**Kick-off memo: CNC router for carving stone**

Our dealers keep asking for a router that cuts lettering and relief into granite and marble for memorial masons. We will sell it complete with its controls, about 200 a year. Making cost should stay near EUR 9,000, so that a dealer can offer it for under EUR 20,000.

What the mason needs:
- A working volume of 1300 x 2500 x 300 mm.
- Slabs of up to 2000 kg and 200 mm thick, held with the M10 clamps for 12 mm slots that shops already own.
- 4.5 kW at the tool, up to 24,000 rpm, with diamond tools of 6 mm shank and at most 1 kg.
- Rapid moves of 500 mm/s in plan and 125 mm/s vertically. Letter strokes should repeat within 0.1 mm.
- Slabs come in by crane or low trolley, so the table top stays below 550 mm. He reads the work across the machine, so nothing that moves over the slab stands higher than 1400 mm.

Where it works: wet, in grit and slurry, up to ten hours a day. The tool is flooded, and that water must be caught and used again. Grit must not reach guides, drives or electronics.

What it must fit:
- A floor space of 4.5 x 3.5 m, including everything that stands beside the machine.
- A standard container door, 2340 mm wide and 2280 mm high, with the machine in one piece.
- A dealer's forklift: 2000 kg at most.
- A 380 V three-phase supply, fused at 25 A.

An emergency stop must cut power to every drive, and the tool must not sink into the stone when it does. Dealers service the machine on site with hand tools, so worn or damaged parts must come off without stripping their neighbours.

Processes and suppliers are open.

# The design

**What the stone asks**

1. **Load cases.** A slab of 1.3 x 2.5 x 0.2 m at 2700 kg/m³ weighs 1755 kg, so 2000 kg (19,600 N) covers it. The spindle gives 2.38 N m up to 18,000 rpm. At a 3 mm tool radius that is 2.38 / 0.003 = 793 N, which I take as the worst steady cutting force. I estimate 280 kg moving along the bed, 60 kg across it and 21 kg vertically.

**A heavy slab in a short room**

2. **The stone stays still and a gantry moves.** A moving table of 3040 mm with 2500 mm of travel needs 5.5 m of floor, and we have 4.5 m. It would also accelerate two tonnes.

3. **Rails lie beside the table, not on high side walls.** Walls up to the beam would block a trolley. The rail tops are at 448 mm and the table at 467 mm, so even the top of a 200 mm slab is cut only about 220 mm above the rails. The beam stands on two short uprights, 249 mm clear above the table.

4. **The bed is welded steel tube.** A mineral-cast bed only 150 mm thick weighs 1.92 x 3.3 x 0.15 x 2400 = 2280 kg, over the forklift limit. It also needs a mould, which 200 a year and the cost aim don't favour. Seven cross members, 80 x 100 x 8, join two side beams, 100 x 150 x 8. Three pedestals carry them on six levelling feet. Under a 2.5 m slab one cross member takes 19,600 x 430 / 2500 = 3370 N and sags by 5WL³/384EI, about 0.3 mm, over 1700 mm.

**Table and water in one place**

5. **Posts carry the load through the tray.** Twenty-one stainless posts stand on the cross members, pass through the tray floor and are welded tight to it. On average each takes 19,600 / 21 = 933 N, the middle one of a loaded row about 2.1 kN, and the 2 mm tray holds only water. Its floor falls 1 in 125 to a 50 mm drain over a 95-litre tub, from which a pump floods the tool.

6. **The table is extruded aluminium.** Five planks and two edge bars form eighteen 12 mm slots. A thousand planks a year justify a die, and no slots need milling. Planks meet in mid-slot, so each lifts off alone. Glued PVC strips, 8 mm thick, face them.

**A beam that holds a letter's edge**

7. **The beam is a 120 x 200 x 10 tube.** Under 793 N at mid-span it bends FL³/48EI = 0.035 mm over 1830 mm. Twist adds about 0.02 mm at table level. Rail pads are ground after welding, and each rail lies against dowels.

**Thrust for each axis**

8. **X and Y use rack and pinion.** A screw of 10 mm lead must turn at 3000 rpm for 500 mm/s, and one long enough for Y whips at a few hundred. A stepper gives 5.5 N m at carving speed. Directly on a 15.9 mm pinion radius that is only 346 N, so an 18:90 belt comes between: 5.5 x 5 / 0.0159 x 0.9 = 1550 N.
   - Y, worst side, head at the end of the beam: 793 x 1530 / 1760 = 690 N of cutting, plus 160 N to accelerate at 1 m/s². Each side has 1550 N.
   - X: 793 + 60 = 853 N, against 1550 N.
   - With the teeth's separating force, the bearing next to the pinion takes 1660 x 60 / 37 = 2.7 kN; belt pull and axial thrust add a little. A 6004 is rated at about 9 kN.

   One belt box serves all three places, so we build 600 alike a year. Set screws against two dowels set the tooth mesh. Servos would report lost steps, but the cost aim decides for steppers.

9. **Z uses a 25 x 10 ball screw.** Cutting and weight need 793 + 206 = 1.0 kN. The motor gives 5.5 x 2π / 0.01 x 0.81 = 2.8 kN. A motor on top of the screw would reach about 1440 mm, so it hangs behind the carriage plate and drives by a 1:1 belt. The slide's weight turns the screw back with about 0.33 N m, and a 4 N m spring-applied brake holds it. With the tool 354 mm below the slide's centre and guide carriages 80 mm apart, each lower carriage takes 793 x 394 / 80 / 2 = 1.95 kN of its 17.8 kN.

10. **The spindle is a bought water-cooled unit, 125 mm across.** A slit aluminium clamp holds it. A closed cooler keeps its water apart from the slurry.

**Grit, leads and the stop**

11. **Bellows set the bed's length.** The Y bellows ride on the rail and the tray's side wall, and shed into the tray. Shut, they need 206 mm and have 236 mm. Travel 2500, saddle and frames 306, two such spaces and the end walls give a bed of 3300 mm.

12. **The cabinet stands on castors.** Fixed outside the gantry's path, its 490 mm would make the machine about 2670 mm wide, too much for the container door. Its inlet fan moves 550 m³/h against 220 m³/h at the outlet, which keeps dust out. The isolator's axis is 610 mm above the floor; at 590 mm it would miss the 600 mm of EN 60204-1 by 10 mm. Its top reaches 9 mm above the lower edge of the shelf's flange, which is notched there. Leads and hoses run through two drag chains of 100 mm radius, nine times the thickest lead. Emergency stop opens a safety relay, which drops the drive contactor and the brake supply.

**Making, at 200 a year**

- Bed, uprights, beam: sawn tube and flat, laser-cut plate, welded; joint faces ground and drilled afterwards.
- Tray: laser-cut 304 sheet, seams welded tight.
- Carriage and slide: 6061, milled; the cheeks are laser-cut, stop bar and switch block sawn.
- Saddles and drive plates: S235, milled; bearing housings: S235, turned.
- Covers and cabinet: DC01 sheet, laser-cut and bent. Bends keep a 2 mm inside radius. Large sheet parts have their edges brushed before bending, the belt cover's tongue too; left square, it could cut the hand that takes the cover off.
- Pinion shafts: 42CrMo4, turned, hobbed, teeth hardened, journal ground.
- Bought: rails, racks, screw, motors, belts, bearings, spindle, cooler, pump, chains, bellows, electrics.

**Assembly and service**

1. Weld the bed, grind and tap its pads, and level it.
2. Lower in the tray; fit bearers and planks.
3. Fit the Y rails, racks, carriages and saddles.
4. Bolt and dowel the uprights, then the beam.
5. Fit the X rails and carriage plate, then the Z rails, screw, slide and spindle.
6. Hang the three bench-built belt boxes and set their mesh.
7. Fit bellows, covers, chains, leads and hoses; connect the cabinet and test the stop circuit.

With its covers off and its motor unplugged, a belt box comes out as a unit with four screws; on X, the leads behind the head are first tied aside. Bellows peel off their hook-and-loop tape. One hand-pumped oiler feeds every guide carriage, the pinions and the ball nut.

**Check against the brief**

Fence, gate lock, moved Z brake, second contactor, trolley bridge, wider Z bellows and service access are not in the model that follows yet, and hold up its release.

- Working volume: met as tool travel, from the table to 300 mm above it; but stone higher than 249 mm does not pass under the beam.
- 2000 kg slab: met; a cross member bears at most 3370 x 1700 / 4 / 65,000 = 22 of 235 N/mm², a bearer at its middle screw 3370 x 656 / 16 / 4300 = 32 of 240. 200 mm thickness: met, 249 mm clear.
- M10 clamps: met, the slots are 12 mm wide over a 19 mm room; on a 200 mm slab the clamps have 49 mm of height.
- 4.5 kW, 24,000 rpm, 6 mm tools: met by the spindle's rating. Tools of 1 kg: not shown; its maker must state the speed and balance they allow.
- Rapids: to be tested. About 1 N m is left at the motor, or 280 N a side on Y.
- 0.1 mm repeat: open. The racks' 0.1 mm of backlash, as drawn, uses it up before the beam gives its 0.055 mm; the belt boxes' set screws must set a closer mesh, which is then to be tested.
- Table height: met, 467 mm. Loading by trolley: open, as the Y bellows stand 1.5 mm above the table and the bed's end plates 3 mm; a bridge over them has to be worked out. Moving height: met, 1267 mm.
- Floor space: to be checked once the fence is laid out and the cabinet moved clear of it; without a fence it is about 3.8 x 3.1 m with cabinet, cooler and tub, which leaves 0.7 and 0.4 m.
- Container door: met, about 2180 mm wide.
- Mass: met on an estimate of 1450 to 1600 kg; to be weighed.
- Supply: met on paper; 4.5 + 1.5 + 0.9 = 6.9 kW plus the spindle's losses, with an estimated 21 A on the fullest phase.
- Water reuse: met for what runs off the table; spray over the tray's edge is to be tested. Grit sealing over ten-hour days: to be tested, but first the upper Z bellows, 140 mm wide before a 154 mm opening, must be widened to overlap the cheeks.
- Stop and holding: one contactor cuts every drive, so welded contacts defeat the stop; a second in series must be added, and room made for it on the full top-hat rail. Holding is missed if the Z belt breaks, as the slide then sinks; with the belt whole, to be tested; the spindle coasts down unbraked, so the fence's gate must stay locked until it stands.
- Site service: met for planks, belt boxes and the X and Y bellows; missed for the lower Z bellows, which lies behind the slide plate, for the ball screw, which comes out only with the hood and top plate off, for the Z belt, which will come off only after the moved Z brake, and for the X and Y guide carriages, whose screws lie under the Z rails, the head's bottom plate and the uprights. A wider carriage plate and openings in the bottom plate and in the uprights' soles and inner walls have to be worked out to bare those screws. For the bellows, the ball screw and the Z belt I see no cheap cure: will the buyer accept that work?
- Cost: not costed; a priced parts list must come before release. Steppers, one shared belt box and a frame without castings serve it.

Weak spots, all still open:
- The steppers run without encoders, so a stalled axis loses its place unnoticed. Encoders have to be priced and put to the buyer.
- The tool stands only 39 mm out of its nut, which limits deep relief beside high stone; the buyer must say what depth he needs.
- The Z brake sits on the motor, so it holds the slide only while the belt is whole. It must move to the screw's upper end; the hood can grow 1400 - 1267 = 133 mm for it. A longer screw end, a bridge over the belt to carry the brake, and the taller hood with its bellows have to be worked out.
- No fence round the moving gantry is included, and at the front it comes within about 40 mm of the parked cabinet. A fence whose gate switch opens the safety relay must enclose the gantry's path, with the cabinet outside; it must let crane and trolley in and leave the work in view, and adds cost.

design.py (build123d, millimetres) builds the pieces and their assembly, and ends with product, the parts list, where each made piece names the folder of its shop programs. Its other words: bodies: what moves as one, the first standing still; joins: how the copies of a body hold; joints: a tree, each at 0 in the pose drawn; couples: gears, screws, belts and cables; cables: drawn only; order: each copy with the way it comes from, and how far; show: about six seconds of the product at work; beside: lies by the product; slings: cloth or cord fast to two bodies; carries: the load of its use; yearly: how many are made in a year; spec: the ratings, loads, sizes and flows of such a product; drives: what moves each axis; tools: tool points with their payload; tolerances: datums, sizes and fits that matter, by piece. Part 1 of 6:

FILE: design.py
"""Stone carving CNC router, 1300 x 2500 x 300, with its control cabinet."""

import math
from collections import defaultdict, namedtuple

from build123d import *


UP, DOWN, RIGHT, LEFT, BACK, FRONT = (0, 0, 1), (0, 0, -1), (1, 0, 0), (-1, 0, 0), (0, 1, 0), (0, -1, 0)
ORIGIN = (0, 0, 0)


def both(size, middle=0):
    return (middle - size, middle + size)


def row(count, pitch, middle=0):
    return [middle + (k - (count - 1) / 2) * pitch for k in range(count)]


def grid(xs, ys, zs):
    xs, ys, zs = (v if isinstance(v, (list, tuple)) else [v] for v in (xs, ys, zs))
    return [(x, y, z) for x in xs for y in ys for z in zs]


def polar(radius, degrees):
    return (radius * math.cos(math.radians(degrees)), radius * math.sin(math.radians(degrees)))


# ---------------------------------------------------------------- Standards
PITCH = {3: 0.5, 4: 0.7, 5: 0.8, 6: 1, 8: 1.25, 10: 1.5, 12: 1, 20: 2.5}  # ISO 261; M12 x 1 is the home switches' thread
CLEAR = {3: 3.4, 4: 4.5, 5: 5.5, 6: 6.6, 8: 9, 10: 11}  # ISO 273, medium
HEAD = {3: 5.5, 4: 7, 5: 8.5, 6: 10, 8: 13, 10: 16}  # ISO 4762
SINK = {5: 10, 6: 11, 8: 15}  # DIN 974 counterbores
Guide = namedtuple("Guide", "width height waist hole sink_d sink top gap block_w block_l steel_l along across thread deep")
GUIDE_25 = Guide(23, 22, 16.6, 7, 11, 9, 40, 5.5, 48, 84, 58, 35, 35, 6, 8)  # size 25 profile rail
GUIDE_20 = Guide(20, 17.5, 14.6, 6, 9.5, 8.5, 30, 4.6, 44, 77.5, 50.5, 36, 32, 5, 6)  # size 20 profile rail
RAIL_PITCH = 60
BEARING_BORE, BEARING_D, BEARING_W, BEARING_LIP = 20, 42, 12, 36  # ISO 15: 6004 and 7004
MOTOR_SIDE, MOTOR_L, MOTOR_BOLTS, MOTOR_PILOT, MOTOR_FLANGE = 86, 118, 69.6, 73, 9  # NEMA 34
MOTOR_SHAFT, MOTOR_SHAFT_L, MOTOR_KEY_Z = 14, 37, 24
FLAG_H = 5  # a screw's head
MOTOR_PLUG = (-51, 16, -103)
DOWEL, DOWEL_L, RAIL_PIN_L = 8, 24, 16  # ISO 2338, in H7 holes
CLAMP_PIN, MESH_PIN, PIN_L = 6, 10, 20
SWITCH_M, SWITCH_L, SWITCH_GAP = 12, 45, 1.5  # IEC 60947-5-2 barrel, set by its thread to half its range
PORT_D, GLAND_M, TRUNK_M = 32, 32, 50  # EN 62444 glands, pitch 1.5
TRUNK, LOOP, MAINS, HOSE, FLOOD_HOSE, OIL_LINE = 42.5, 28.5, 14, 10, 12, 4
SPINDLE_LEAD, MOTOR_LEAD, PUMP_LEAD, THIN_LEAD = 11, 8, 7, 4
Buffer = namedtuple("Buffer", "d height thread stud")
BUFFER, Z_BUFFER = Buffer(30, 30, 8, 20), Buffer(20, 20, 6, 10)
SHEET, THICK_SHEET, FRAME_T, BEND_R = 1.5, 2, 3, 2
PAN_RELIEF = BEND_R + 2 * SHEET  # the corners of a folded pan are open to this height
CLINCH_HOLE = 5.4  # M4 self-clinching nuts
LEAD_IN = 0.5
EDGE_BREAK = 0.3

X_RANGE, Y_RANGE, Z_RANGE = (-650, 650), (-2500, 0), (-50, 250)
GANTRY_Y = 2900
FLAG_PAST, OVERRUN = 8, 10  # past each end of X and Y: the switch trips at 3, stands over its flag at 8, and the buffer meets at 10

# ---------------------------------------------------------------- Bed
BED_W, BED_L, BED_TOP = 1920, 3300, 470
TABLE_Y = 1600  # behind the table lie the drain gutter and the shut Y bellows
WALL, TUBE_R, VENT = 8, 12, 9  # tube walls and plates of the bed
APRON_H, APRON_R = 185, 15
SIDE_W, SIDE_H, SIDE_X, SIDE_Z = 100, 150, 900, 340
SIDE_L = BED_L - 2 * WALL
CROSS_W, CROSS_H, CROSS_Z = 80, 100, 315
CROSS_L = 2 * SIDE_X - SIDE_W
CROSS_YS = row(7, 430, TABLE_Y)
PEDESTAL_YS = CROSS_YS[::3]
FOOT_L, FOOT_W, FOOT_H, FLOOR_GAP = 1724, 160, 80, 20
FOOT_TOP = FLOOR_GAP + FOOT_H
WEB_L, WEB_LEAN = 1716, 10
WEB_H, END_H = CROSS_Z - FOOT_TOP, CROSS_Z - CROSS_H / 2 - FOOT_TOP
LEVEL_X, LEVEL_M, LEVEL_PLATE, LEVEL_T = 815, 20, 60, 20  # levelling feet
STRINGER, STRINGER_X = 80, 300
STRINGER_L = PEDESTAL_YS[1] - PEDESTAL_YS[0] - FOOT_W
STOP, STOP_HOLE, STOP_Z = (50, 20, 85), (32, 19), 396  # on the side beams; the hole from the beam and from the top

# ---------------------------------------------------------------- Tray and table
TRAY_W, TRAY_L, TRAY_FALL, TRAY_FLOOR_Z = 1698, SIDE_L - 1, 0.46, 380  # the floor falls 1 in 125 to the rear
TRAY_Z = CROSS_Z + CROSS_H / 2
POST_D, POST_WALL, POST_H = 30, 3, 34  # they hold the bearers clear of the tray's floor
TANK, TANK_T, STRAINER_H, PUMP_AT = (1000, 500, 220), 3, 205, (-300, 120)  # flood water, on the floor under the bed's rear edge
COOLER, COOLER_AT, COOLER_PORTS = (270, 490, 380), (-1750, 1400), ((-40, 90), (40, 90))  # spindle water, behind the cabinet
DRAIN_D, DRAIN_L, DRAIN_AT = 50, 130, (250, TRAY_L / 2 - 40)
TABLE_W, TABLE_L, SLOTS, SLOT_PITCH, SLOT_W = 1580, 3040, 18, 82, 12  # DIN 650 width, for M10 bolts
BEARER_W, BEARER_H, BEARER_XS = 40, 30, row(3, 656)
PLANK_H, PLANK_SKIN, PLANK_FLOOR, SLOT_ROOM, SLOT_LIP = 30, 4, 6, 19, 6
FACING_T, EDGE_LIP = 8, 17
PLANK_XS = row(5, 3 * SLOT_PITCH)  # planks meet in the middle of a slot, so that each lifts off alone
EDGE_X = PLANK_XS[-1] + 1.5 * SLOT_PITCH
EDGE_W, PLANK_GAP = TABLE_W / 2 - EDGE_X, 0.25
PLANK_Z = TRAY_Z + POST_H + BEARER_H
TABLE_YS = [y - TABLE_Y for y in CROSS_YS]
TABLE_SCREW_XS = [x for middle in PLANK_XS for x in both(SLOT_PITCH / 2, middle)] + list(both(EDGE_X + SLOT_PITCH))

# ---------------------------------------------------------------- Rails and racks
PAD_T, SHOULDER_H = 11.5, 15  # flats of 12, ground after welding
RAIL_X = 880
Y_SEAT = SIDE_Z + SIDE_H / 2 + PAD_T
Y_MIDDLE = GANTRY_Y + sum(Y_RANGE) / 2
Y_RAIL_L, X_RAIL_L, Z_RAIL_L = 2840, 1520, 472
Y_RAIL_HOLES, X_RAIL_HOLES, Z_RAIL_HOLES = row(47, RAIL_PITCH), row(25, RAIL_PITCH), row(8, RAIL_PITCH, 8)
Y_PAD, Y_PAD_L, X_PAD_W, RACK_PAD_W, X_PAD_L = (-22, 58), 2880, 50, 40, 1560
RAIL_PIN_X = (GUIDE_25.width + DOWEL) / 2  # each rail lies against a row of dowels
Y_RAIL_PINS, X_RAIL_PINS = [(RAIL_PIN_X, y) for y in row(6, 540)], [(-RAIL_PIN_X, y) for y in row(4, 420)]
MODULE, TOOTH_PITCH, PRESSURE, PINION_TEETH, BACKLASH = 1.5, 5, 20, 20, 0.1
HELIX = math.degrees(math.acos(MODULE * math.pi / TOOTH_PITCH))
PINION_R = PINION_TEETH * TOOTH_PITCH / (2 * math.pi)
RACK, RACK_HOLE_Z, Y_RACK_X, X_RACK_Y = 20, 8, 48, 45
Y_RACK_L, X_RACK_L, Y_SHOULDER_L, X_SHOULDER_L = 2600, 1400, 2700, 1480
Y_RACK_HOLES, X_RACK_HOLES = row(21, 125), row(11, 125)
PINION_RISE = RACK - MODULE + PINION_R  # pinion's axis over the rack's seat

# ---------------------------------------------------------------- Belt box of X and Y: z along the pinion, x toward the motor
BELT_PITCH, BIG_TEETH, SMALL_TEETH, BELT_TEETH, BELT_W, BELT_Z = 5, 90, 18, 108, 20, 24  # HTD 5M
CENTRES = 118.3
BELT_BACK, ROLLER_D, ROLLER_H, ROLLER_THROW, ROLLER_SCREW = 1.2, 32, 32, 5, (93, 34)  # eccentric tension roller
DRIVE_X, DRIVE_W, DRIVE_T = (-76, 165), 140, 10
DRIVE_BOLTS, MESH_SLOT = [(x, y) for x in (-61, 115) for y in both(56)], 4
MESH_PINS, MESH_SCREW_L = [(148, y) for y in both(57)], 12  # the box hangs on two dowels by set screws, which set the backlash
HOUSING_D, HOUSING_L, HOUSING_LIP, BEARING_PILOT, SHIM = 64, 48, 2.5, 4, 0.5
HOUSING_BOLTS = [polar(26.5, a) for a in (45, 135, 225, 315)]
BEARING_ZS = (HOUSING_LIP + SHIM - HOUSING_L, BEARING_PILOT - BEARING_W)
SPACER_L = BEARING_ZS[1] - BEARING_ZS[0] - BEARING_W
INNER_SPACER, OUTER_SPACER = (20.2, 26), (BEARING_LIP, 41.8)
PINION_Z, PINION_W, COLLAR_D, JOURNAL_D, SHAFT_END = -62, 22, 26, 20.01, 34.5  # journal 20 k5
SHAFT_KEY, KEY_L, SHAFT_KEY_Z, SHAFT_KEY_DEPTH = 6, 20, 22, 3.5  # DIN 6885
PULLEY_END, WASHER_D, WASHER_T = 35, 32, 4
DRIVE_WALL_T = 12

# ---------------------------------------------------------------- Uprights: x outward from the rail, z from the blocks' tops
SADDLE_X, SOLE_X, SADDLE_L, SADDLE_T, Y_BLOCK = (-54, 85), (-27, 85), 300, 20, 105  # the saddle reaches over the tray's wall
NOTCH_X, NOTCH_W = 33, 72  # room for pinion and housing
GROUND_T = 14.5  # sole and cap: plate of 15, ground after welding
SOLE_TOP = SADDLE_T + GROUND_T
SOLE_BOLTS, SOLE_DOWELS = [(x, y) for x in (0, 64) for y in both(132)], [(36, y) for y in both(132)]
Y_SWITCH = (Y_RACK_X - (RACK + PAD_T) / 2, 55)
CHEEK_T, CHEEK_GAP = 10, 200
CHEEK_IN, CHEEK_OUT, CHEEK_NECK, CHEEK_LOW, CHEEK_KNEE, CHEEK_TOP = -20, 190, 95, -88, 84, 224
Y_DRIVE_X, Y_DRIVE_Z = Y_RACK_X - PINION_Z, PINION_RISE - GUIDE_25.top
Y_WALL_X = (-80, 200)
CAP_W, CAP_L, CAP_X, CABLE_WAY = 120, 240, 35, 25
CAP_BOLTS, CAP_DOWELS = [(x, y) for x in both(36) for y in both(82)], [(0, y) for y in both(82)]
COVER_ZS = (-55, 55)
BOX, BOX_LUGS, BOX_AT = (120, 70, 60), ((-68, -27), (68, 27)), (80, 90)  # oiler
BOX_PORT = -15
HAND_HOLE, HAND_HOLE_Z, HAND_LAP = (156, 100), 100, 14  # to motor plug, home switch and oil lines
HAND_SCREWS = [(y, z) for y in both(60) for z in both(HAND_HOLE[1] / 2 + HAND_LAP / 2, HAND_HOLE_Z)]
MANIFOLD, MANIFOLD_BOLTS, MANIFOLD_PORTS, OIL_WAY = (60, 16, 16), both(25), row(4, 12), 11
Y_MANIFOLD, Y_OIL_WAY, X_MANIFOLD, X_OIL_WAY, Z_MANIFOLD, Z_OIL_INLET = (100, 70), 22, -55, -100, 50, (20, -45)
# Holes of the sealing inserts: x, y and diameter
GROMMET_HOLES = [(-8.5, 0, MOTOR_LEAD), (8.5, 0, MOTOR_LEAD), (0, -9, THIN_LEAD), (0, 9, THIN_LEAD), (0, 0, OIL_LINE)]
MOTOR_HOLES = [(-5, -3, MOTOR_LEAD), (5, -3, MOTOR_LEAD), (0, 7, OIL_LINE)]
LOOM_HOLES = [(-5.5, -1, SPINDLE_LEAD), (6.5, -3, MOTOR_LEAD), (3, 7, THIN_LEAD)]
HOSE_HOLES = [(x, 0, HOSE) for x in both(6)]
PUMP_HOLES = [(-5, -3, PUMP_LEAD), (5, -3, PUMP_LEAD), (0, 7, THIN_LEAD)]

# ---------------------------------------------------------------- Beam and head: y and z from the beam's centre
BEAM_L, BEAM_D, BEAM_H, BEAM_WALL, BEAM_R = 1970, 120, 200, 10, 15
BEAM_Z = Y_SEAT + GUIDE_25.top + CHEEK_TOP + GROUND_T + PAD_T + BEAM_H / 2
X_RAIL_Z, X_BLOCK, END_HOLE = 74, 42.5, 70
X_STOP, X_STOP_HOLE, STOP_BAR, STOP_BAR_BOLTS = (35, 20, 60), 19, (45, 30), both(22)  # between the rails
X_SEAT = -BEAM_D / 2 - PAD_T
X_DRIVE_Y, X_DRIVE_Z = X_RACK_Y - PINION_Z, BEAM_H / 2 + PAD_T + PINION_RISE
PLEAT, PLEAT_WALL = 20, 2
Y_FOLDS, X_FOLDS, Z_FOLDS = 86, 50, (11, 12)  # a fold opens to 32 and shuts to 2.4
X_BELLOWS = [(83, 70), (83, 155), (-117, 155), (-117, -BEAM_H / 2)]
Y_BELLOWS = [(x, PLEAT + GUIDE_25.height - GUIDE_25.top - drop) for x, drop in ((BED_W / 2 - RAIL_X, 50), (BED_W / 2 - RAIL_X, 0), (SADDLE_X[0], 0), (SADDLE_X[0], 50))]
Y_FRAME_SCREWS, X_FRAME_SCREWS = [(-30, 12), (50, 12)], [(-60, 165), (40, 165), (-140, -60)]
HEAD_IN, HEAD_CHEEK_T, HEAD_FRONT = 77, 8, -207
HEAD_OUT = HEAD_IN + HEAD_CHEEK_T
PLATE_T, CARRIAGE_Z, TOP_T, BOTTOM_T = 20, (-BEAM_H / 2, 393), 12, 18  # nothing of the carriage hangs below the beam
FOOT_Z, LEDGE_T, BOTTOM_FLOOR, BOTTOM_BOLTS = CARRIAGE_Z[0] + BOTTOM_T, 3, 2, (-143, -163)
CARRIAGE_BACK = X_SEAT - GUIDE_25.top
CARRIAGE_FRONT, CARRIAGE_MID = CARRIAGE_BACK - PLATE_T, CARRIAGE_BACK - PLATE_T / 2
HEAD_WALL_Y, HEAD_WALL_LOW = X_DRIVE_Y - DRIVE_WALL_T / 2, 63
FLOOR_Z, FLOOR_BACK = 135, 45
EDGE_BOLT, EDGE_DOWEL, OIL_GROOVE = 42, 65, (-42, 128, 6)
HANG_PINS, HANG_PIN_OUT = [(x, X_RAIL_Z + (GUIDE_25.block_w + DOWEL) / 2) for x in both(X_BLOCK)], 6  # they rest on the upper blocks
CHEEK_PLATE_ZS, CHEEK_WALL_ZS, CHEEK_FLOOR_YS = (-30, 140, 250, 360), (120, 230, 340), (-80, 0)
X_SWITCH, Z_SWITCH = (-60, X_RACK_Y - (RACK + PAD_T) / 2), (-54, -177)
SWITCH_BLOCK, SWITCH_BLOCK_BOLTS, Z_BUFFER_X, Z_BUFFER_YS = (40, 16, 26), both(14), 66, (-197, -175.5)
HEAD_CABLE_WAY = (0, 30, 130, 36)
HOOD_Y, HOOD_Z, BELT_COVER_Y = (-235, 165), (281, 447), 90
HOOD_SCREWS, BELT_COVER_SCREWS = [(-160, 300), (60, 300)], [(99, 90), (99, 260)]
HOOD_PORT_Z, HOOD_PORT_XS, LOOP_Y = 422, row(3, 52), -110
LID_W, LID_Y, LID_LAP, LID_SCREWS = 124, (-186, 120), 18, [(x, y) for x in both(71) for y in (-160, 95)]  # over belt and plugs
HOOD_NOTCH_W, HOOD_NOTCH_Z = 150, 322  # the X belt box comes out through it
X_TRAY, X_TRAY_L, X_TRAY_X, X_TRAY_Z = [(60, -15), (60, -85), (262, -85), (262, -50)], 1680, 130, -30
Y_TRAY, Y_TRAY_L, Y_TRAY_Y, Y_TRAY_Z = [(-155, -25), (-155, -60), (0, -60), (0, -15)], 1680, 2400, -30
X_TRAY_HOLES, Y_TRAY_HOLES, TRUNK_Y = row(4, 520), row(5, 390), 1620

# ---------------------------------------------------------------- Drag chains
CHAIN, CHAIN_ROOM, CHAIN_R, CHAIN_PITCH, CHAIN_END = (93, 35), (77, 25), 100, 46, 40  # the radius is nine times the thickest lead
CHAIN_LINKS = {"Y": (30, 2), "X": (9, 9)}  # in the lower and the upper run; seven more make the bend, and two are left at each end of travel
CHAIN_BOLTS, Y_CHAIN_X, X_CHAIN_Y = both(25), 172, 212
BRACKET, BRACKET_T, BRACKET_BOLTS, BRACKET_DROP = (100, (-40, 52), 50), 6, (0, 40), 28
ARM_T, ARM_Y, ARM_Z, ARM_SCREWS = 10, 5, (315, 375), [(25, 345), (75, 330), (75, 360)]
Y_TRAY_FLOOR, X_TRAY_FLOOR = SIDE_Z + Y_TRAY[1][1] + THICK_SHEET, X_TRAY[1][1] + THICK_SHEET
Y_BEND = GANTRY_Y + CHEEK_GAP / 2 + CHEEK_T + BRACKET[0] + CHAIN_LINKS["Y"][1] * CHAIN_PITCH
X_BEND = HEAD_OUT + SHEET + ARM_T + BRACKET[0] + CHAIN_LINKS["X"][1] * CHAIN_PITCH
Y_ANCHOR, X_ANCHOR = (bend - CHAIN_LINKS[axis][0] * CHAIN_PITCH - CHAIN_END / 2 for axis, bend in (("Y", Y_BEND), ("X", X_BEND)))

# ---------------------------------------------------------------- Z axis
Z_RAIL_X, Z_RAIL_Z, Z_BLOCK, SLIDE_Z = 54, (FOOT_Z + CARRIAGE_Z[1]) / 2, 40, 55
Z_RAIL_PINS, Z_PIN_OUT = [(x, z) for x in both(Z_RAIL_X - (GUIDE_20.width + DOWEL) / 2) for z in (-20, 340)], 3.5
RISER_H, RISER_L, Z_BLOCK_SINK = 48, 128, 13  # the risers leave room for the lower bellows behind the Z plate
SCREW_Y, SLIDE_Y = CARRIAGE_FRONT - 29, CARRIAGE_FRONT - GUIDE_20.top - RISER_H
SCREW_GAP = SCREW_Y - SLIDE_Y
SCREW_D, SCREW_LEAD, NUT_D, NUT_L, NUT_FLANGE = 25, 10, 40, 85, 12  # DIN 69051 flanged nut
NUT_BOLTS = [polar(25.5, a) for a in (0, 45, 135, 180, 225, 315)]
NUT_HOUSING, NUT_HOUSING_BOLTS, NUT_OIL_WAY = (62, 75, 50), [(x, z) for x in both(23) for z in (-17, -1)], (-37, 16)
SUPPORT, SUPPORT_BOLTS = (62, 54, 26), [(x, y) for x in both(24) for y in both(20)]
SCREW_L = CARRIAGE_Z[1] + BEARING_PILOT - 2 * BEARING_W - FOOT_Z
SCREW_JOURNAL, SCREW_END, SCREW_RELIEF = 35, 27, (22.5, 25)  # the thread's relief begins under the upper bearing
NIP = 0.3  # the fixed bearings stand this far out of their block
Z_TEETH, Z_BELT_TEETH, Z_BELT_W, Z_CENTRES, Z_ROLLER_SCREW = 24, 67, 15, 100, (45, 10)
Z_PLATE_W, Z_PLATE_Z, Z_BELLOWS_W, Z_APRON_W = 166, (-181, 114), 140, 152
Z_SWITCH_UP = SLIDE_Z + Z_PLATE_Z[1] + Z_RANGE[1] - CARRIAGE_Z[1] - TOP_T  # the Z plate's top edge trips it
SPINDLE_D, SPINDLE_L, SPINDLE_Z, TOOL_TIP = 125, 205, -246.5, -108
CLAMP_W, CLAMP_D, CLAMP_H, CLAMP_Z, CLAMP_R = 170, 146, 80, -136, 4
CLAMP_BOLTS, CLAMP_PINS = [(x, z) for x in both(55) for z in both(23)], both(55)
SLIT, PINCH_X, PINCH_Z, PINCH_SINK = 3, 72, 22, 43
VALVE_BOLT, VALVE_Z, VALVE_D, NOZZLE_X = 33, -15, 22, 48

# ---------------------------------------------------------------- Cabinet: from the floor under the middle of its front
CAB_AT, CAB_TURN = (-1214, -180, 0), 7
CAB_W, CAB_LOW, CAB_KNEE, CAB_TOP, CAB_LEAN = 490, 100, 930, 1285, 14
CAB_D = 400
CAB_IN = CAB_W / 2 - SHEET
CAB_BROW = (CAB_TOP - CAB_KNEE) * math.tan(math.radians(CAB_LEAN))
OPENING_W, DOOR_GAP, DOOR_D = 445, 2.5, 15.5
LOWER_DOOR, PC_DOOR, DRAWER = (120, 617), (651, 806), (846, 917)
WINDOW, WINDOW_UP, WINDOW_R, PANE_T, PANE_LAP = (288, 230), 184, 20, 3, 15
BUTTON_X, BUTTON_UPS, BUTTON_HOLE = 205, row(3, 70, 195), 22.5  # IEC 60947-5-1 panel holes
LOCK_X, LOCK_HOLE, PULL, PULL_UP, PULL_LIP = 188, 19.3, (56, 25), 6, 3
Fan = namedtuple("Fan", "side thick bore bolts at")
FAN, GUARD_T = Fan(120, 38, 114, 105, (270, 725)), 10
INLET_FAN = Fan(180, 55, 172, 152, (190, 250))  # the stronger one: it keeps the cabinet above the shop's pressure
ISOLATOR_AT, ISOLATOR_BOLTS, ISOLATOR_SHAFT = (120, 610), [(u, v) for u in both(24) for v in both(24)], 9
HATCH_W, HATCH_Z, HATCH_LAP = 420, (680, 1260), 18
HATCH_SCREWS = [(x, z) for x in both(HATCH_W / 2 + 9) for z in row(3, 260, sum(HATCH_Z) / 2)]
SHELF_Y, SHELF_ZS = (20, 330), (PC_DOOR[0], DRAWER[0], 945)
RUNNER_X, RUNNER_L, RUNNER_H, RUNNER_HOLES, DRAWER_PULL = 150, 300, 12, both(100), 200
KEY_TRAY, KEY_TRAY_HOLES = (426, 260, 16), (70, 220)
CASTOR_X, CASTOR_YS, CHANNEL = 205, (70, 360), (60, 370, 18)
PANEL, PANEL_T, PANEL_Z, PANEL_BOLTS, PANEL_POST = (416, 460), 4, 368, (198, 220), 18
POST_HOLE = {3: 4.2, 5: 7.1}  # self-clinching standoffs
CAB_PORTS = [(x, 630) for x in (-60, -160, 40)]  # machine conduit, mains lead, and the leads of pump and cooler
INVERTER_AT, INVERTER_HOLES = (-135, 97), [(x, y) for x in both(55) for y in both(108)]
DRIVER_XS, DRIVER_Y, DRIVER_HOLES = row(4, 58, 85), 135, [(0, y) for y in both(69)]
FILTER_AT, FILTER_HOLES = (-2, 0), [(0, y) for y in both(42)]
BOARD, BOARD_AT, BOARD_HOLES = (150, 90, 1.6), (118, 0), [(x, y) for x in (-70, 0, 70) for y in both(40)]
BOARD_PLUGS = {"supply": (-56, -38), "safety relay": (-40, -38), "outputs": (-19, -38), "machine": (25, -38), "cooler": (54, -38), "motion card": (67, 0), "inverter": (-62, 18)}
BOARD_PLUGS.update({f"driver {k}": (x, 38) for k, x in enumerate((-48, -21, 21, 48), 1)})
DIN_Y, DIN_L, DIN_HOLES = -150, 400, both(190)  # EN 60715 top-hat rail
DUCT_AT, DUCT_L, DUCT_HOLES = (80, -76), 240, both(110)  # it ends short of the inverter, which has 105 free below it
TRANSFORMER_Y = 150
PANEL_SCREWS = [(INVERTER_AT[0] + x, INVERTER_AT[1] + y) for x, y in INVERTER_HOLES] + [(FILTER_AT[0] + x, FILTER_AT[1] + y) for x, y in FILTER_HOLES]
PANEL_SCREWS += [(x, DRIVER_Y + y) for x in DRIVER_XS for _, y in DRIVER_HOLES]
RAIL_SCREWS = [(x, DIN_Y) for x in DIN_HOLES] + [(DUCT_AT[0] + x, DUCT_AT[1]) for x in DUCT_HOLES]
CONSOLE = Plane((0, 0, CAB_KNEE), RIGHT, (0, *polar(1, 180 - CAB_LEAN)))


# ================================================================ Features
def at(point=ORIGIN, way=UP, x=None):
    """A place whose z points along way."""
    return Location(Plane(point, x or (BACK if abs(way[0]) == 1 else RIGHT), way))


def level(points, z):
    return [(x, y, z) for x, y in points]


def upright(points, y):
    return [(x, y, z) for x, z in points]


def sideways(points, x):
    return [(x, y, z) for y, z in points]


def block(x, y, z, mode=Mode.ADD):
    with Locations((sum(x) / 2, sum(y) / 2, sum(z) / 2)):
        Box(x[1] - x[0], y[1] - y[0], z[1] - z[0], mode=mode)


def boss(points, way, d, height):
    with Locations(*[at(p, way) for p in points]):
        Cylinder(d / 2, height, align=(Align.CENTER, Align.CENTER, Align.MIN))


def drill(points, way, d, depth):
    """Holes into the face that looks along way."""
    with Locations(*[at(p, way) for p in points]):
        Cylinder(d / 2, depth, align=(Align.CENTER, Align.CENTER, Align.MAX), mode=Mode.SUBTRACT)


def tap(points, way, m, depth):
    """Blind threads, drilled three pitches deeper."""
    core, drilled = round(m - PITCH[m], 1), depth + 3 * PITCH[m]
    with BuildPart() as hole:
        turned((0, 0), (m / 2, 0), (m / 2, -depth), (core / 2, -depth), (core / 2, -drilled), (0, -drilled - 0.3 * core))
    with Locations(*[at(p, way) for p in points]):
        add(hole.part, mode=Mode.SUBTRACT)


def ream(points, way, d, depth):
    """Blind H7 holes, which end in the drill's point."""
    with BuildPart() as hole:
        turned((0, 0), (d / 2, 0), (d / 2, -depth), (0, -depth - 0.3 * d))
    with Locations(*[at(p, way) for p in points]):
        add(hole.part, mode=Mode.SUBTRACT)


def counterbore(points, way, m, through, depth=None):
    drill(points, way, CLEAR[m], through)
    drill(points, way, SINK[m], depth or m + 1)


def countersink(points, way, m, through):
    """For ISO 10642 heads."""
    drill(points, way, CLEAR[m], through)
    with Locations(*[at(p, way) for p in points]):
        Cone(m / 2, 1.12 * m, 0.62 * m, align=(Align.CENTER, Align.CENTER, Align.MAX), mode=Mode.SUBTRACT)


def seat(point, way, d, depth):
    """An H7 bore with its lead-in."""
    drill([point], way, d, depth)
    with Locations(at(point, way)):
        Cone(d / 2 - LEAD_IN, d / 2 + LEAD_IN, 2 * LEAD_IN, align=(Align.CENTER, Align.CENTER, Align.MAX), mode=Mode.SUBTRACT)


def outline(plane, *corners):
    """A sketch through corners (u, v), or (u, v, radius)."""
    points = [c[:2] for c in corners]
    if sum(a[0] * b[1] - a[1] * b[0] for a, b in zip(points, points[1:] + points[:1])) < 0:
        points.reverse()
    with BuildSketch(plane) as sketch:
        Polygon(*points, align=None)
        for u, v, radius in (c for c in corners if len(c) == 3):
            fillet(sketch.vertices().sort_by_distance((u, v, 0))[0], radius)
    return sketch.sketch


def oblong(plane, u, v, radius):
    return outline(plane, (u[0], v[0], radius), (u[1], v[0], radius), (u[1], v[1], radius), (u[0], v[1], radius))


def turned(*profile, mode=Mode.ADD):
    """A revolve about z through (radius, z)."""
    revolve(outline(Plane.XZ, *profile), Axis.Z, mode=mode)


def hexagon(across, z, mode=Mode.ADD):
    corners = [polar(across / math.sqrt(3), 60 * k) for k in range(6)]
    extrude(outline(Plane.XY.offset(z[0]), *corners), amount=z[1] - z[0], mode=mode)


def tube(plane, w, h, length, wall=WALL, radius=TUBE_R):
    extrude(oblong(plane, both(w / 2), both(h / 2), radius), amount=length / 2, both=True)
    extrude(oblong(plane, both(w / 2 - wall), both(h / 2 - wall), radius - wall), amount=length / 2, both=True, mode=Mode.SUBTRACT)


def beside(points, distance):
    """The line that runs this far to the left of the one through points."""
    runs = [(Vector(b) - Vector(a)).normalized() for a, b in zip(points, points[1:])]
    normals = [Vector(-r.Y, r.X) for r in runs]
    shifts = [(a + b) * (distance / (1 + a.dot(b))) for a, b in zip(normals[:1] + normals, normals + normals[-1:])]
    return [(p[0] + s.X, p[1] + s.Y) for p, s in zip(points, shifts)]


def folded(plane, points, t=SHEET):
    """The section of a bent sheet that lies left of the line through points."""
    near, far = list(points), beside(points, t)
    for k, (a, b, c) in enumerate(zip(points, points[1:], points[2:]), 1):
        turns_left = (Vector(b) - Vector(a)).cross(Vector(c) - Vector(b)).Z > 0
        near[k], far[k] = (*near[k], BEND_R + t * turns_left), (*far[k], BEND_R + t * (not turns_left))
    return outline(plane, *near, *far[::-1])


def pan(w, l, h, t=SHEET, sides=(RIGHT, BACK, LEFT, FRONT)):
    """A sheet on z = 0 with flanges bent up, which meet corner to corner."""
    bend = BEND_R + t
    block(both(w / 2 - bend), both(l / 2 - bend), (0, t))
    for side in sides:
        reach, along = (w / 2, l / 2) if side[0] else (l / 2, w / 2)
        plane = Plane(ORIGIN, side, Vector(side).cross(Vector(UP)))
        extrude(folded(plane, [(0, 0), (reach, 0), (reach, h)], t), amount=along - bend, both=True)
        ears = outline(plane, (reach - t, bend + t), (reach, bend + t), (reach, h), (reach - t, h))
        extrude(ears, amount=along - t - 0.3, both=True)


def break_edges(part, t, size, above=-math.inf):
    """Chamfers both sides of a sheet, t thick, along its outline and its openings; with above, from that height only."""
    if size:
        cut_faces = part.faces().filter_by(lambda f: f.area < t * f.outer_wire().length / 2)
        cut = {e: f for f in cut_faces for e in f.edges()}
        rim = [(e, f) for f in part.faces() - cut_faces for e in f.edges() if e in cut and not e.is_closed and e.center().Z > above - 0.01]
        chamfer([e for e, f in rim if abs(f.normal_at(e @ 0.5).dot(cut[e].normal_at(e @ 0.5))) < 0.5], size)


def motor_seat(x, y, t):
    """NEMA 34 face."""
    seat((x, y, 0), DOWN, MOTOR_PILOT, t)
    drill(grid(both(MOTOR_BOLTS / 2, x), both(MOTOR_BOLTS / 2, y), t), UP, 5, t)


def drive_wall(x, width, t):
    """The wall that a belt box is bolted to: motor and bearing housing pass through its window."""
    block(x, both(width / 2), (-t, 0))
    half = [(-36, 36, 30), (CENTRES - 48, 36, 3), (CENTRES - 48, 46, 6.5), (CENTRES + 51, 46, 6.5)]
    extrude(outline(Plane.XY, *half, *[(u, -v, r) for u, v, r in half[::-1]]), amount=-t, mode=Mode.SUBTRACT)
    drill(level(DRIVE_BOLTS, 0), UP, 8, t)
    drill(level(MESH_PINS, 0), UP, MESH_PIN, t)


def block_holes(guide, across, along):
    """(across, along) of the screws in the guide blocks at these places."""
    return [(u, v) for a in across for u in both(guide.across / 2, a) for b in along for v in both(guide.along / 2, b)]


def rail_pad(x, length, holes, pins):
    with BuildPart() as part:
        block(x, both(length / 2), (-PAD_T, 0))
        drill(grid(0, holes, 0), UP, 6, PAD_T)
        drill(level(pins, 0), UP, DOWEL, PAD_T)
    return part.part


# ================================================================ Bed
def make_foot_tube():
    with BuildPart() as part:
        tube(Plane.YZ, FOOT_W, FOOT_H, FOOT_L)
        drill(grid(both(LEVEL_X), 0, -FOOT_H / 2), DOWN, LEVEL_M + 2, WALL)
        drill([(0, 0, -FOOT_H / 2)], DOWN, VENT, WALL)
    return part.part


def make_foot_plate():
    with BuildPart() as part:
        block(both(LEVEL_PLATE / 2), both(LEVEL_PLATE / 2), (0, LEVEL_T))
        drill([(0, 0, LEVEL_T)], UP, LEVEL_M, LEVEL_T)
    return part.part


def make_foot_cap():
    with BuildPart() as part:
        extrude(oblong(Plane.XY, both(FOOT_W / 2), both(FOOT_H / 2), TUBE_R), amount=WALL)
    return part.part


def make_pedestal_web(edge=EDGE_BREAK):
    top = WEB_L / 2 - WEB_H * math.tan(math.radians(WEB_LEAN))
    with BuildPart() as part:
        extrude(outline(Plane.XZ, (-WEB_L / 2, 0), (WEB_L / 2, 0), (top, WEB_H), (-top, WEB_H)), amount=WALL / 2, both=True)
        break_edges(part, WALL, edge)
    return part.part


def make_pedestal_end():
    half, lean = WALL / 2 / math.cos(math.radians(WEB_LEAN)), math.tan(math.radians(WEB_LEAN)) * WALL / 2
    length = END_H * half / WALL
    with BuildPart() as part:
        section = outline(Plane.XZ, (-WALL / 2, lean - length), (WALL / 2, -lean - length), (WALL / 2, length - lean), (-WALL / 2, length + lean))
        extrude(section, amount=CROSS_W / 2, both=True)
        drill([(WALL / 2, 0, 0)], RIGHT, VENT, WALL)
    return part.part


def make_cross_member():
    with BuildPart() as part:
        tube(Plane.YZ, CROSS_W, CROSS_H, CROSS_L)
        drill(grid(BEARER_XS, 0, CROSS_H / 2), UP, 8, WALL)
    return part.part


def make_stringer():
    with BuildPart() as part:
        tube(Plane.XZ, STRINGER, STRINGER, STRINGER_L)
        drill([(0, 0, -STRINGER / 2)], DOWN, VENT, WALL)
    return part.part


def make_right_side_beam():
    with BuildPart() as part:
        tube(Plane.XZ, SIDE_W, SIDE_H, SIDE_L)
        drill([(RAIL_X - SIDE_X, Y_MIDDLE - BED_L / 2 + y, SIDE_H / 2) for y in Y_RAIL_HOLES], UP, 6, WALL)
    return part.part


def make_left_side_beam():
    with BuildPart() as part:
        mirror(make_right_side_beam(), about=Plane.YZ)
        drill([(-SIDE_W / 2, Y_TRAY_Y - BED_L / 2 + y, Y_TRAY_Z) for y in Y_TRAY_HOLES], LEFT, 6, WALL)
    return part.part


def make_apron(edge=EDGE_BREAK):
    tab, low = both(SIDE_W / 2, SIDE_X), SIDE_Z - SIDE_H / 2 - BED_TOP  # the tabs close the side beams
    half = [(tab[0], -APRON_H), (tab[0], low, TUBE_R), (tab[1], low, TUBE_R), (tab[1], -APRON_H), (BED_W / 2, -APRON_H, 4), (BED_W / 2, 0, APRON_R)]
    with BuildPart() as part:
        extrude(outline(Plane.XZ, *half, *[(-c[0], *c[1:]) for c in half[::-1]]), amount=WALL / 2, both=True)
        break_edges(part, WALL, edge)
    return part.part


def make_y_pad():
    return rail_pad(Y_PAD, Y_PAD_L, Y_RAIL_HOLES, Y_RAIL_PINS)


def shoulder(length, holes, flags):
    """The rack lies against x = 0; a screw head on top trips the switch at each end of travel."""
    with BuildPart() as part:
        block((-PAD_T, 0), both(length / 2), (0, SHOULDER_H))
        drill(grid(0, holes, RACK_HOLE_Z), RIGHT, 6, PAD_T)
        tap(grid(-PAD_T / 2, flags, SHOULDER_H), UP, 5, 10)
    return part.part


Y_FLAGS, X_FLAGS = both(GANTRY_Y - Y_MIDDLE + FLAG_PAST, Y_SWITCH[1]), both(X_RANGE[1] + FLAG_PAST, -X_SWITCH[0])


def make_y_shoulder():
    return shoulder(Y_SHOULDER_L, Y_RACK_HOLES, [y for flag in Y_FLAGS for y in both(flag)])  # tapped for either side of the bed


def stop_block(size, out, down):
    """Welded on by x = 0, with the thread of its buffer."""
    w, t, h = size
    with BuildPart() as part:
        block((0, w), both(t / 2), (down - h, down))
        drill([(out, t / 2, 0)], BACK, BUFFER.thread, t)
    return part.part


def make_stop_block():
    return stop_block(STOP, *STOP_HOLE)


def make_y_cable_tray(edge=EDGE_BREAK):
    with BuildPart() as part:
        extrude(folded(Plane.XZ, Y_TRAY, THICK_SHEET), amount=Y_TRAY_L / 2, both=True)
        drill(grid(0, Y_TRAY_HOLES, Y_TRAY_Z), RIGHT, CLEAR[6], THICK_SHEET)
        middle = SIDE_X + SIDE_W / 2 - RAIL_X - Y_CHAIN_X
        drill([(middle + x, Y_ANCHOR - Y_TRAY_Y, Y_TRAY[1][1]) for x in CHAIN_BOLTS], DOWN, CLEAR[5], THICK_SHEET)
        drill([(middle, TRUNK_Y - Y_TRAY_Y, Y_TRAY[1][1])], DOWN, TRUNK_M + 0.5, THICK_SHEET)
        break_edges(part, THICK_SHEET, edge)
    return part.part


# ================================================================ Tray and table
def make_tray_floor():
    with BuildPart() as part:
        block(both(TRAY_W / 2 - THICK_SHEET), both(TRAY_L / 2 - THICK_SHEET), (0, THICK_SHEET))
        drill(grid(BEARER_XS, [y - BED_L / 2 for y in CROSS_YS], 0), DOWN, POST_D + 0.1, THICK_SHEET)
        drill([(*DRAIN_AT, 0)], DOWN, DRAIN_D + 0.1, THICK_SHEET)
    return part.part


def make_tray_side(edge=EDGE_BREAK):
    """As high as the rail: the Y bellows ride on both, and shed their water into the tray."""
    with BuildPart() as part:
        block((-THICK_SHEET, 0), both(TRAY_L / 2 - THICK_SHEET), (0, Y_SEAT + GUIDE_25.height - TRAY_Z))
        break_edges(part, THICK_SHEET, edge)
    return part.part


def make_tray_end(edge=EDGE_BREAK):
    """It lines the apron; its ears take the ends of the Y bellows."""
    ear = SIDE_Z + SIDE_H / 2 + 2 - TRAY_Z
    half = [(TRAY_W / 2, 0), (TRAY_W / 2, ear), (BED_W / 2, ear), (BED_W / 2, BED_TOP - TRAY_Z, APRON_R)]
    with BuildPart() as part:
        extrude(outline(Plane.XZ, *half, *[(-c[0], *c[1:]) for c in half[::-1]]), amount=THICK_SHEET)
        break_edges(part, THICK_SHEET, edge)
    return part.part


def make_post():
    return ring(POST_D - 2 * POST_WALL, POST_D, POST_H)


def make_drain_pipe():
    with BuildPart() as part:
        boss([ORIGIN], DOWN, DRAIN_D, DRAIN_L)
        drill([ORIGIN], UP, DRAIN_D - 2 * THICK_SHEET, DRAIN_L)
    return part.part


def make_bearer():
    with BuildPart() as part:
        block(both(TABLE_W / 2), both(BEARER_W / 2), (0, BEARER_H))
        countersink(grid(BEARER_XS, 0, BEARER_H), UP, 8, BEARER_H)
        tap(grid(TABLE_SCREW_XS, 0, BEARER_H), UP, 6, 13)
    return part.part


def slot_side(x, way):
    """One wall of the T-slot at x, from its floor up to the plank's top."""
    lip, room, mouth = PLANK_H - SLOT_LIP, x + way * SLOT_ROOM / 2, x + way * SLOT_W / 2
    return [(room, PLANK_FLOOR), (room, lip), (mouth, lip), (mouth, PLANK_H)]


def arch(left, right):
    """The underside between the slots at left and right."""
    foot, under = SLOT_ROOM / 2 + PLANK_SKIN, PLANK_H - PLANK_SKIN
    return [(left + foot, 0), (left + foot, under), (right - foot, under), (right - foot, 0)]


def plank_section():
    slots = row(4, SLOT_PITCH)
    spans, end = list(zip(slots, slots[1:])), slots[-1] - PLANK_GAP
    top = [p for left, right in spans for p in slot_side(left, 1) + slot_side(right, -1)[::-1]]
    return [(-end, PLANK_FLOOR), (-end, 0), *[p for span in spans for p in arch(*span)], (end, 0), (end, PLANK_FLOOR), *top[::-1]]


def make_plank():
    with BuildPart() as part:
        extrude(outline(Plane.XZ, *plank_section()), amount=TABLE_L / 2, both=True)
        drill(grid(both(SLOT_PITCH / 2), TABLE_YS, 0), DOWN, CLEAR[6], PLANK_FLOOR)
    return part.part


def edge_section():
    """Outline and hollow of the outermost plank, whose bright lip edges the table."""
    lip, top = EDGE_W - EDGE_LIP, PLANK_H + FACING_T
    under = arch(0, SLOT_PITCH) + arch(SLOT_PITCH, lip + SLOT_ROOM / 2 + PLANK_SKIN)
    over = slot_side(0, 1) + slot_side(SLOT_PITCH, -1)[::-1] + slot_side(SLOT_PITCH, 1)
    rim = [(PLANK_GAP, PLANK_FLOOR), (PLANK_GAP, 0), *under, (EDGE_W, 0), (EDGE_W, top), (lip + 0.5, top), (lip + 0.5, PLANK_H), *over[::-1]]
    inner, outer = lip + PLANK_SKIN, EDGE_W - PLANK_SKIN
    return rim, [(inner, PLANK_SKIN), (outer, PLANK_SKIN), (outer, top - PLANK_SKIN), (inner, top - PLANK_SKIN)]


def make_edge_bar():
    rim, hollow = edge_section()
    with BuildPart() as part:
        extrude(outline(Plane.XZ, *rim), amount=TABLE_L / 2, both=True)
        extrude(outline(Plane.XZ, *hollow), amount=TABLE_L / 2, both=True, mode=Mode.SUBTRACT)
        drill(grid(SLOT_PITCH, TABLE_YS, 0), DOWN, CLEAR[6], PLANK_FLOOR)
    return part.part


def make_facing_strip():
    with BuildPart() as part:
        block(both((SLOT_PITCH - SLOT_W) / 2), both(TABLE_L / 2), (0, FACING_T))
    return part.part


# ================================================================ Gantry
def make_saddle():
    with BuildPart() as part:
        block(SADDLE_X, both(SADDLE_L / 2), (0, SADDLE_T))
        extrude(oblong(Plane.XY, (NOTCH_X, CHEEK_OUT), both(NOTCH_W / 2), 12), amount=SADDLE_T, mode=Mode.SUBTRACT)
        counterbore(level(block_holes(GUIDE_25, [0], both(Y_BLOCK)), SADDLE_T), UP, 6, SADDLE_T)
        drill(level(SOLE_BOLTS, SADDLE_T), UP, 10, SADDLE_T)
        drill(level(SOLE_DOWELS, SADDLE_T), UP, DOWEL, SADDLE_T)
        drill(grid(Y_SWITCH[0], both(Y_SWITCH[1]), SADDLE_T), UP, SWITCH_M, SADDLE_T)
        drill([(Y_OIL_WAY, 0, SADDLE_T)], UP, OIL_WAY, SADDLE_T)
        for way in (FRONT, BACK):
            tap(upright(Y_FRAME_SCREWS, way[1] * SADDLE_L / 2), way, 4, 9)
    return part.part


def make_sole():
    with BuildPart() as part:
        block(SOLE_X, both(SADDLE_L / 2), (0, GROUND_T))
        block((0, Y_DRIVE_X - PAD_T), both(CHEEK_GAP / 2), (0, GROUND_T))
        extrude(oblong(Plane.XY, (Y_SWITCH[0] - 17, CHEEK_OUT), both(Y_SWITCH[1] + 17), 12), amount=GROUND_T, mode=Mode.SUBTRACT)
        drill(level(SOLE_BOLTS, GROUND_T), UP, CLEAR[10], GROUND_T)
        drill(level(SOLE_DOWELS, GROUND_T), UP, DOWEL, GROUND_T)
    return part.part


def make_front_cheek():
    corners = [(CHEEK_IN, SOLE_TOP), (SADDLE_X[1] + 1, SOLE_TOP), (SADDLE_X[1] + 1, CHEEK_LOW), (CHEEK_OUT, CHEEK_LOW, 3), (CHEEK_OUT, CHEEK_KNEE, 3)]
    with BuildPart() as part:
        extrude(outline(Plane.XZ, *corners, (CHEEK_NECK, CHEEK_TOP), (CHEEK_IN, CHEEK_TOP)), amount=CHEEK_T / 2, both=True)
        tap(grid(CHEEK_OUT, 0, COVER_ZS), RIGHT, 4, 9)
    return part.part


def make_rear_cheek():
    with BuildPart() as part:
        add(make_front_cheek())
        drill(grid(both(BOX_LUGS[1][0], BOX_AT[0]), CHEEK_T / 2, both(BOX_LUGS[1][1], BOX_AT[1])), BACK, 5, CHEEK_T)
        drill([(BOX_AT[0] + BOX_PORT, CHEEK_T / 2, BOX_AT[1])], BACK, PORT_D, CHEEK_T)
        bracket_z = Y_TRAY_FLOOR + 2 * CHAIN_R - BRACKET_DROP - Y_SEAT - GUIDE_25.top
        drill([(Y_CHAIN_X - x, CHEEK_T / 2, bracket_z) for x in BRACKET_BOLTS], BACK, 6, CHEEK_T)
    return part.part


def make_inner_wall():
    with BuildPart() as part:
        block((0, WALL), both(CHEEK_GAP / 2), (SOLE_TOP, CHEEK_TOP))
        extrude(oblong(Plane.YZ, both(HAND_HOLE[0] / 2), both(HAND_HOLE[1] / 2, HAND_HOLE_Z), 12), amount=WALL, mode=Mode.SUBTRACT)
        drill(sideways(HAND_SCREWS, 0), LEFT, 4, WALL)
    return part.part


def make_hand_hole_cover():
    with BuildPart() as part:
        extrude(oblong(Plane.YZ, both(HAND_HOLE[0] / 2 + HAND_LAP), both(HAND_HOLE[1] / 2 + HAND_LAP, HAND_HOLE_Z), 8), amount=-SHEET)
        drill(sideways(HAND_SCREWS, 0), RIGHT, CLEAR[4], SHEET)
    return part.part


def make_drive_wall():
    with BuildPart() as part:
        drive_wall(Y_WALL_X, CHEEK_GAP, PAD_T)
        drill([(Y_MANIFOLD[0] + x, Y_MANIFOLD[1], 0) for x in MANIFOLD_BOLTS], UP, 4, PAD_T)
    return part.part


def joint_plate(t, bolt_hole):
    with BuildPart() as part:
        extrude(oblong(Plane.XY, both(CAP_W / 2), both(CAP_L / 2), 5), amount=t)
        drill(level(CAP_BOLTS, t), UP, bolt_hole, t)
        drill(level(CAP_DOWELS, t), UP, DOWEL, t)
        drill([(0, 0, t)], UP, CABLE_WAY + 5, t)
    return part.part


def make_upright_cap():
    return joint_plate(GROUND_T, 10)


def make_beam_foot():
    return joint_plate(PAD_T, CLEAR[10])


def make_beam():
    with BuildPart() as part:
        tube(Plane.YZ, BEAM_D, BEAM_H, BEAM_L, BEAM_WALL, BEAM_R)
        drill(grid(X_RAIL_HOLES, -BEAM_D / 2, both(X_RAIL_Z)), FRONT, 6, BEAM_WALL)
        drill([(X_TRAY_X + x, BEAM_D / 2, X_TRAY_Z) for x in X_TRAY_HOLES], BACK, 6, BEAM_WALL)
        drill(grid(both(RAIL_X + CAP_X), 0, -BEAM_H / 2), DOWN, CABLE_WAY, BEAM_WALL)
    return part.part


def make_beam_end():
    with BuildPart() as part:
        extrude(oblong(Plane.YZ, (X_BELLOWS[3][0], X_BELLOWS[1][0]), (X_BELLOWS[3][1], X_BELLOWS[1][1]), 3), amount=WALL / 2, both=True)
        drill([(WALL / 2, 0, 0)], RIGHT, END_HOLE, WALL)  # to draw the leads through the beam
    return part.part


def make_x_pad():
    return rail_pad(both(X_PAD_W / 2), X_PAD_L, X_RAIL_HOLES, X_RAIL_PINS)


def make_x_stop_block():
    return stop_block(X_STOP, X_STOP_HOLE, X_STOP[2] / 2)


def make_rack_pad():
    with BuildPart() as part:
        block(both(RACK_PAD_W / 2), both(X_PAD_L / 2), (-PAD_T, 0))
    return part.part


def make_x_shoulder():
    return shoulder(X_SHOULDER_L, X_RACK_HOLES, X_FLAGS)


def make_upright_cover(edge=EDGE_BREAK):
    top = Vector(CHEEK_NECK, CHEEK_TOP) + Vector(CHEEK_OUT - CHEEK_NECK, CHEEK_KNEE - CHEEK_TOP).normalized() * 2
    line = [(top.X, top.Y), (CHEEK_OUT, CHEEK_KNEE), (CHEEK_OUT, CHEEK_LOW), (Y_DRIVE_X - DRIVE_WALL_T, CHEEK_LOW)]
    with BuildPart() as part:
        extrude(folded(Plane.XZ, line), amount=CHEEK_GAP / 2 + CHEEK_T, both=True)
        drill(grid(CHEEK_OUT + SHEET, both((CHEEK_GAP + CHEEK_T) / 2), COVER_ZS), RIGHT, CLEAR[4], SHEET)
        break_edges(part, SHEET, edge)
    return part.part


def make_x_cable_tray(edge=EDGE_BREAK):
    with BuildPart() as part:
        extrude(folded(Plane.YZ, X_TRAY, THICK_SHEET), amount=X_TRAY_L / 2, both=True)
        drill(grid(X_TRAY_HOLES, BEAM_D / 2, X_TRAY_Z), FRONT, CLEAR[6], THICK_SHEET)
        drill([(X_ANCHOR - X_TRAY_X, X_CHAIN_Y + y, X_TRAY_FLOOR) for y in CHAIN_BOLTS], UP, CLEAR[5], THICK_SHEET)
        break_edges(part, THICK_SHEET, edge)
    return part.part

def make_chain_bracket():
    """Built lying on its shelf."""
    (l, w, h), t = BRACKET, BRACKET_T
    with BuildPart() as part:
        extrude(outline(Plane.XZ.offset(-w[1]), (0, 0), (l, 0), (l, t), (t, t), (t, h), (0, h)), amount=w[1] - w[0])
        drill(grid(0, BRACKET_BOLTS, BRACKET_DROP), LEFT, CLEAR[6], t)
        drill(grid(l - CHAIN_END / 2, CHAIN_BOLTS, 0), DOWN, 5, t)
    return part.part


def make_chain_arm(edge=EDGE_BREAK):
    shelf, (front, back) = X_TRAY_FLOOR + 2 * CHAIN_R, both(BRACKET[1][1], X_CHAIN_Y)
    low = shelf - BRACKET[2]
    corners = [(ARM_Y, ARM_Z[0], 5), (front, ARM_Z[0], 15), (front, low, 5), (back, low, 5), (back, ARM_Z[1], 40), (ARM_Y, ARM_Z[1], 5)]
    with BuildPart() as part:
        extrude(outline(Plane.YZ, *corners), amount=ARM_T)
        extrude(oblong(Plane.YZ, both(CHAIN_ROOM[0] / 2, X_CHAIN_Y), (shelf, shelf + 55), 6), amount=ARM_T, mode=Mode.SUBTRACT)
        drill([(ARM_T, X_CHAIN_Y - y, shelf - BRACKET_DROP) for y in BRACKET_BOLTS], RIGHT, 6, ARM_T)
        countersink(sideways(ARM_SCREWS, ARM_T), RIGHT, 5, ARM_T)
        break_edges(part, ARM_T, edge)
    return part.part


def make_y_bellows_frame():
    with BuildPart() as part:
        extrude(outline(Plane.XZ, Y_BELLOWS[0], *[(x, SADDLE_T, 3) for x, _ in Y_BELLOWS[1:3]], Y_BELLOWS[3], *beside(Y_BELLOWS, PLEAT - 2)[::-1]), amount=FRAME_T / 2, both=True)
        drill(upright(Y_FRAME_SCREWS, FRAME_T / 2), BACK, CLEAR[4], FRAME_T)
    return part.part


def make_x_bellows_frame():
    top, front = X_FRAME_SCREWS[0][1] + 8, X_FRAME_SCREWS[2][0] - 8
    with BuildPart() as part:
        rim = [X_BELLOWS[0], (X_BELLOWS[0][0], top, 3), (front, top, 3), (front, X_BELLOWS[3][1], 3)]
        extrude(outline(Plane.YZ, *rim, *beside(X_BELLOWS, PLEAT)[::-1]), amount=FRAME_T / 2, both=True)
        drill(sideways(X_FRAME_SCREWS, FRAME_T / 2), RIGHT, CLEAR[4], FRAME_T)
    return part.part


# ================================================================ Belt box
def make_drive_plate():
    with BuildPart() as part:
        extrude(oblong(Plane.XY, DRIVE_X, both(DRIVE_W / 2), 8), amount=DRIVE_T)
        drill([ORIGIN], DOWN, BEARING_LIP, DRIVE_T)
        seat(ORIGIN, DOWN, BEARING_D, BEARING_PILOT)
        drill(level(HOUSING_BOLTS, DRIVE_T), UP, CLEAR[5], DRIVE_T)
        motor_seat(CENTRES, 0, DRIVE_T)
        with BuildSketch():
            with Locations(*DRIVE_BOLTS):
                SlotCenterToCenter(MESH_SLOT, CLEAR[8])
            with Locations(*[(x - MESH_SLOT / 4, y) for x, y in MESH_PINS]):
                SlotCenterToCenter(1.5 * MESH_SLOT, MESH_PIN + 0.2)
        extrude(amount=DRIVE_T, mode=Mode.SUBTRACT)
        drill([(DRIVE_X[1], y, DRIVE_T / 2) for _, y in MESH_PINS], RIGHT, 5, DRIVE_X[1] - MESH_PINS[0][0])
        drill([(*ROLLER_SCREW, DRIVE_T)], UP, 6, DRIVE_T)
    return part.part
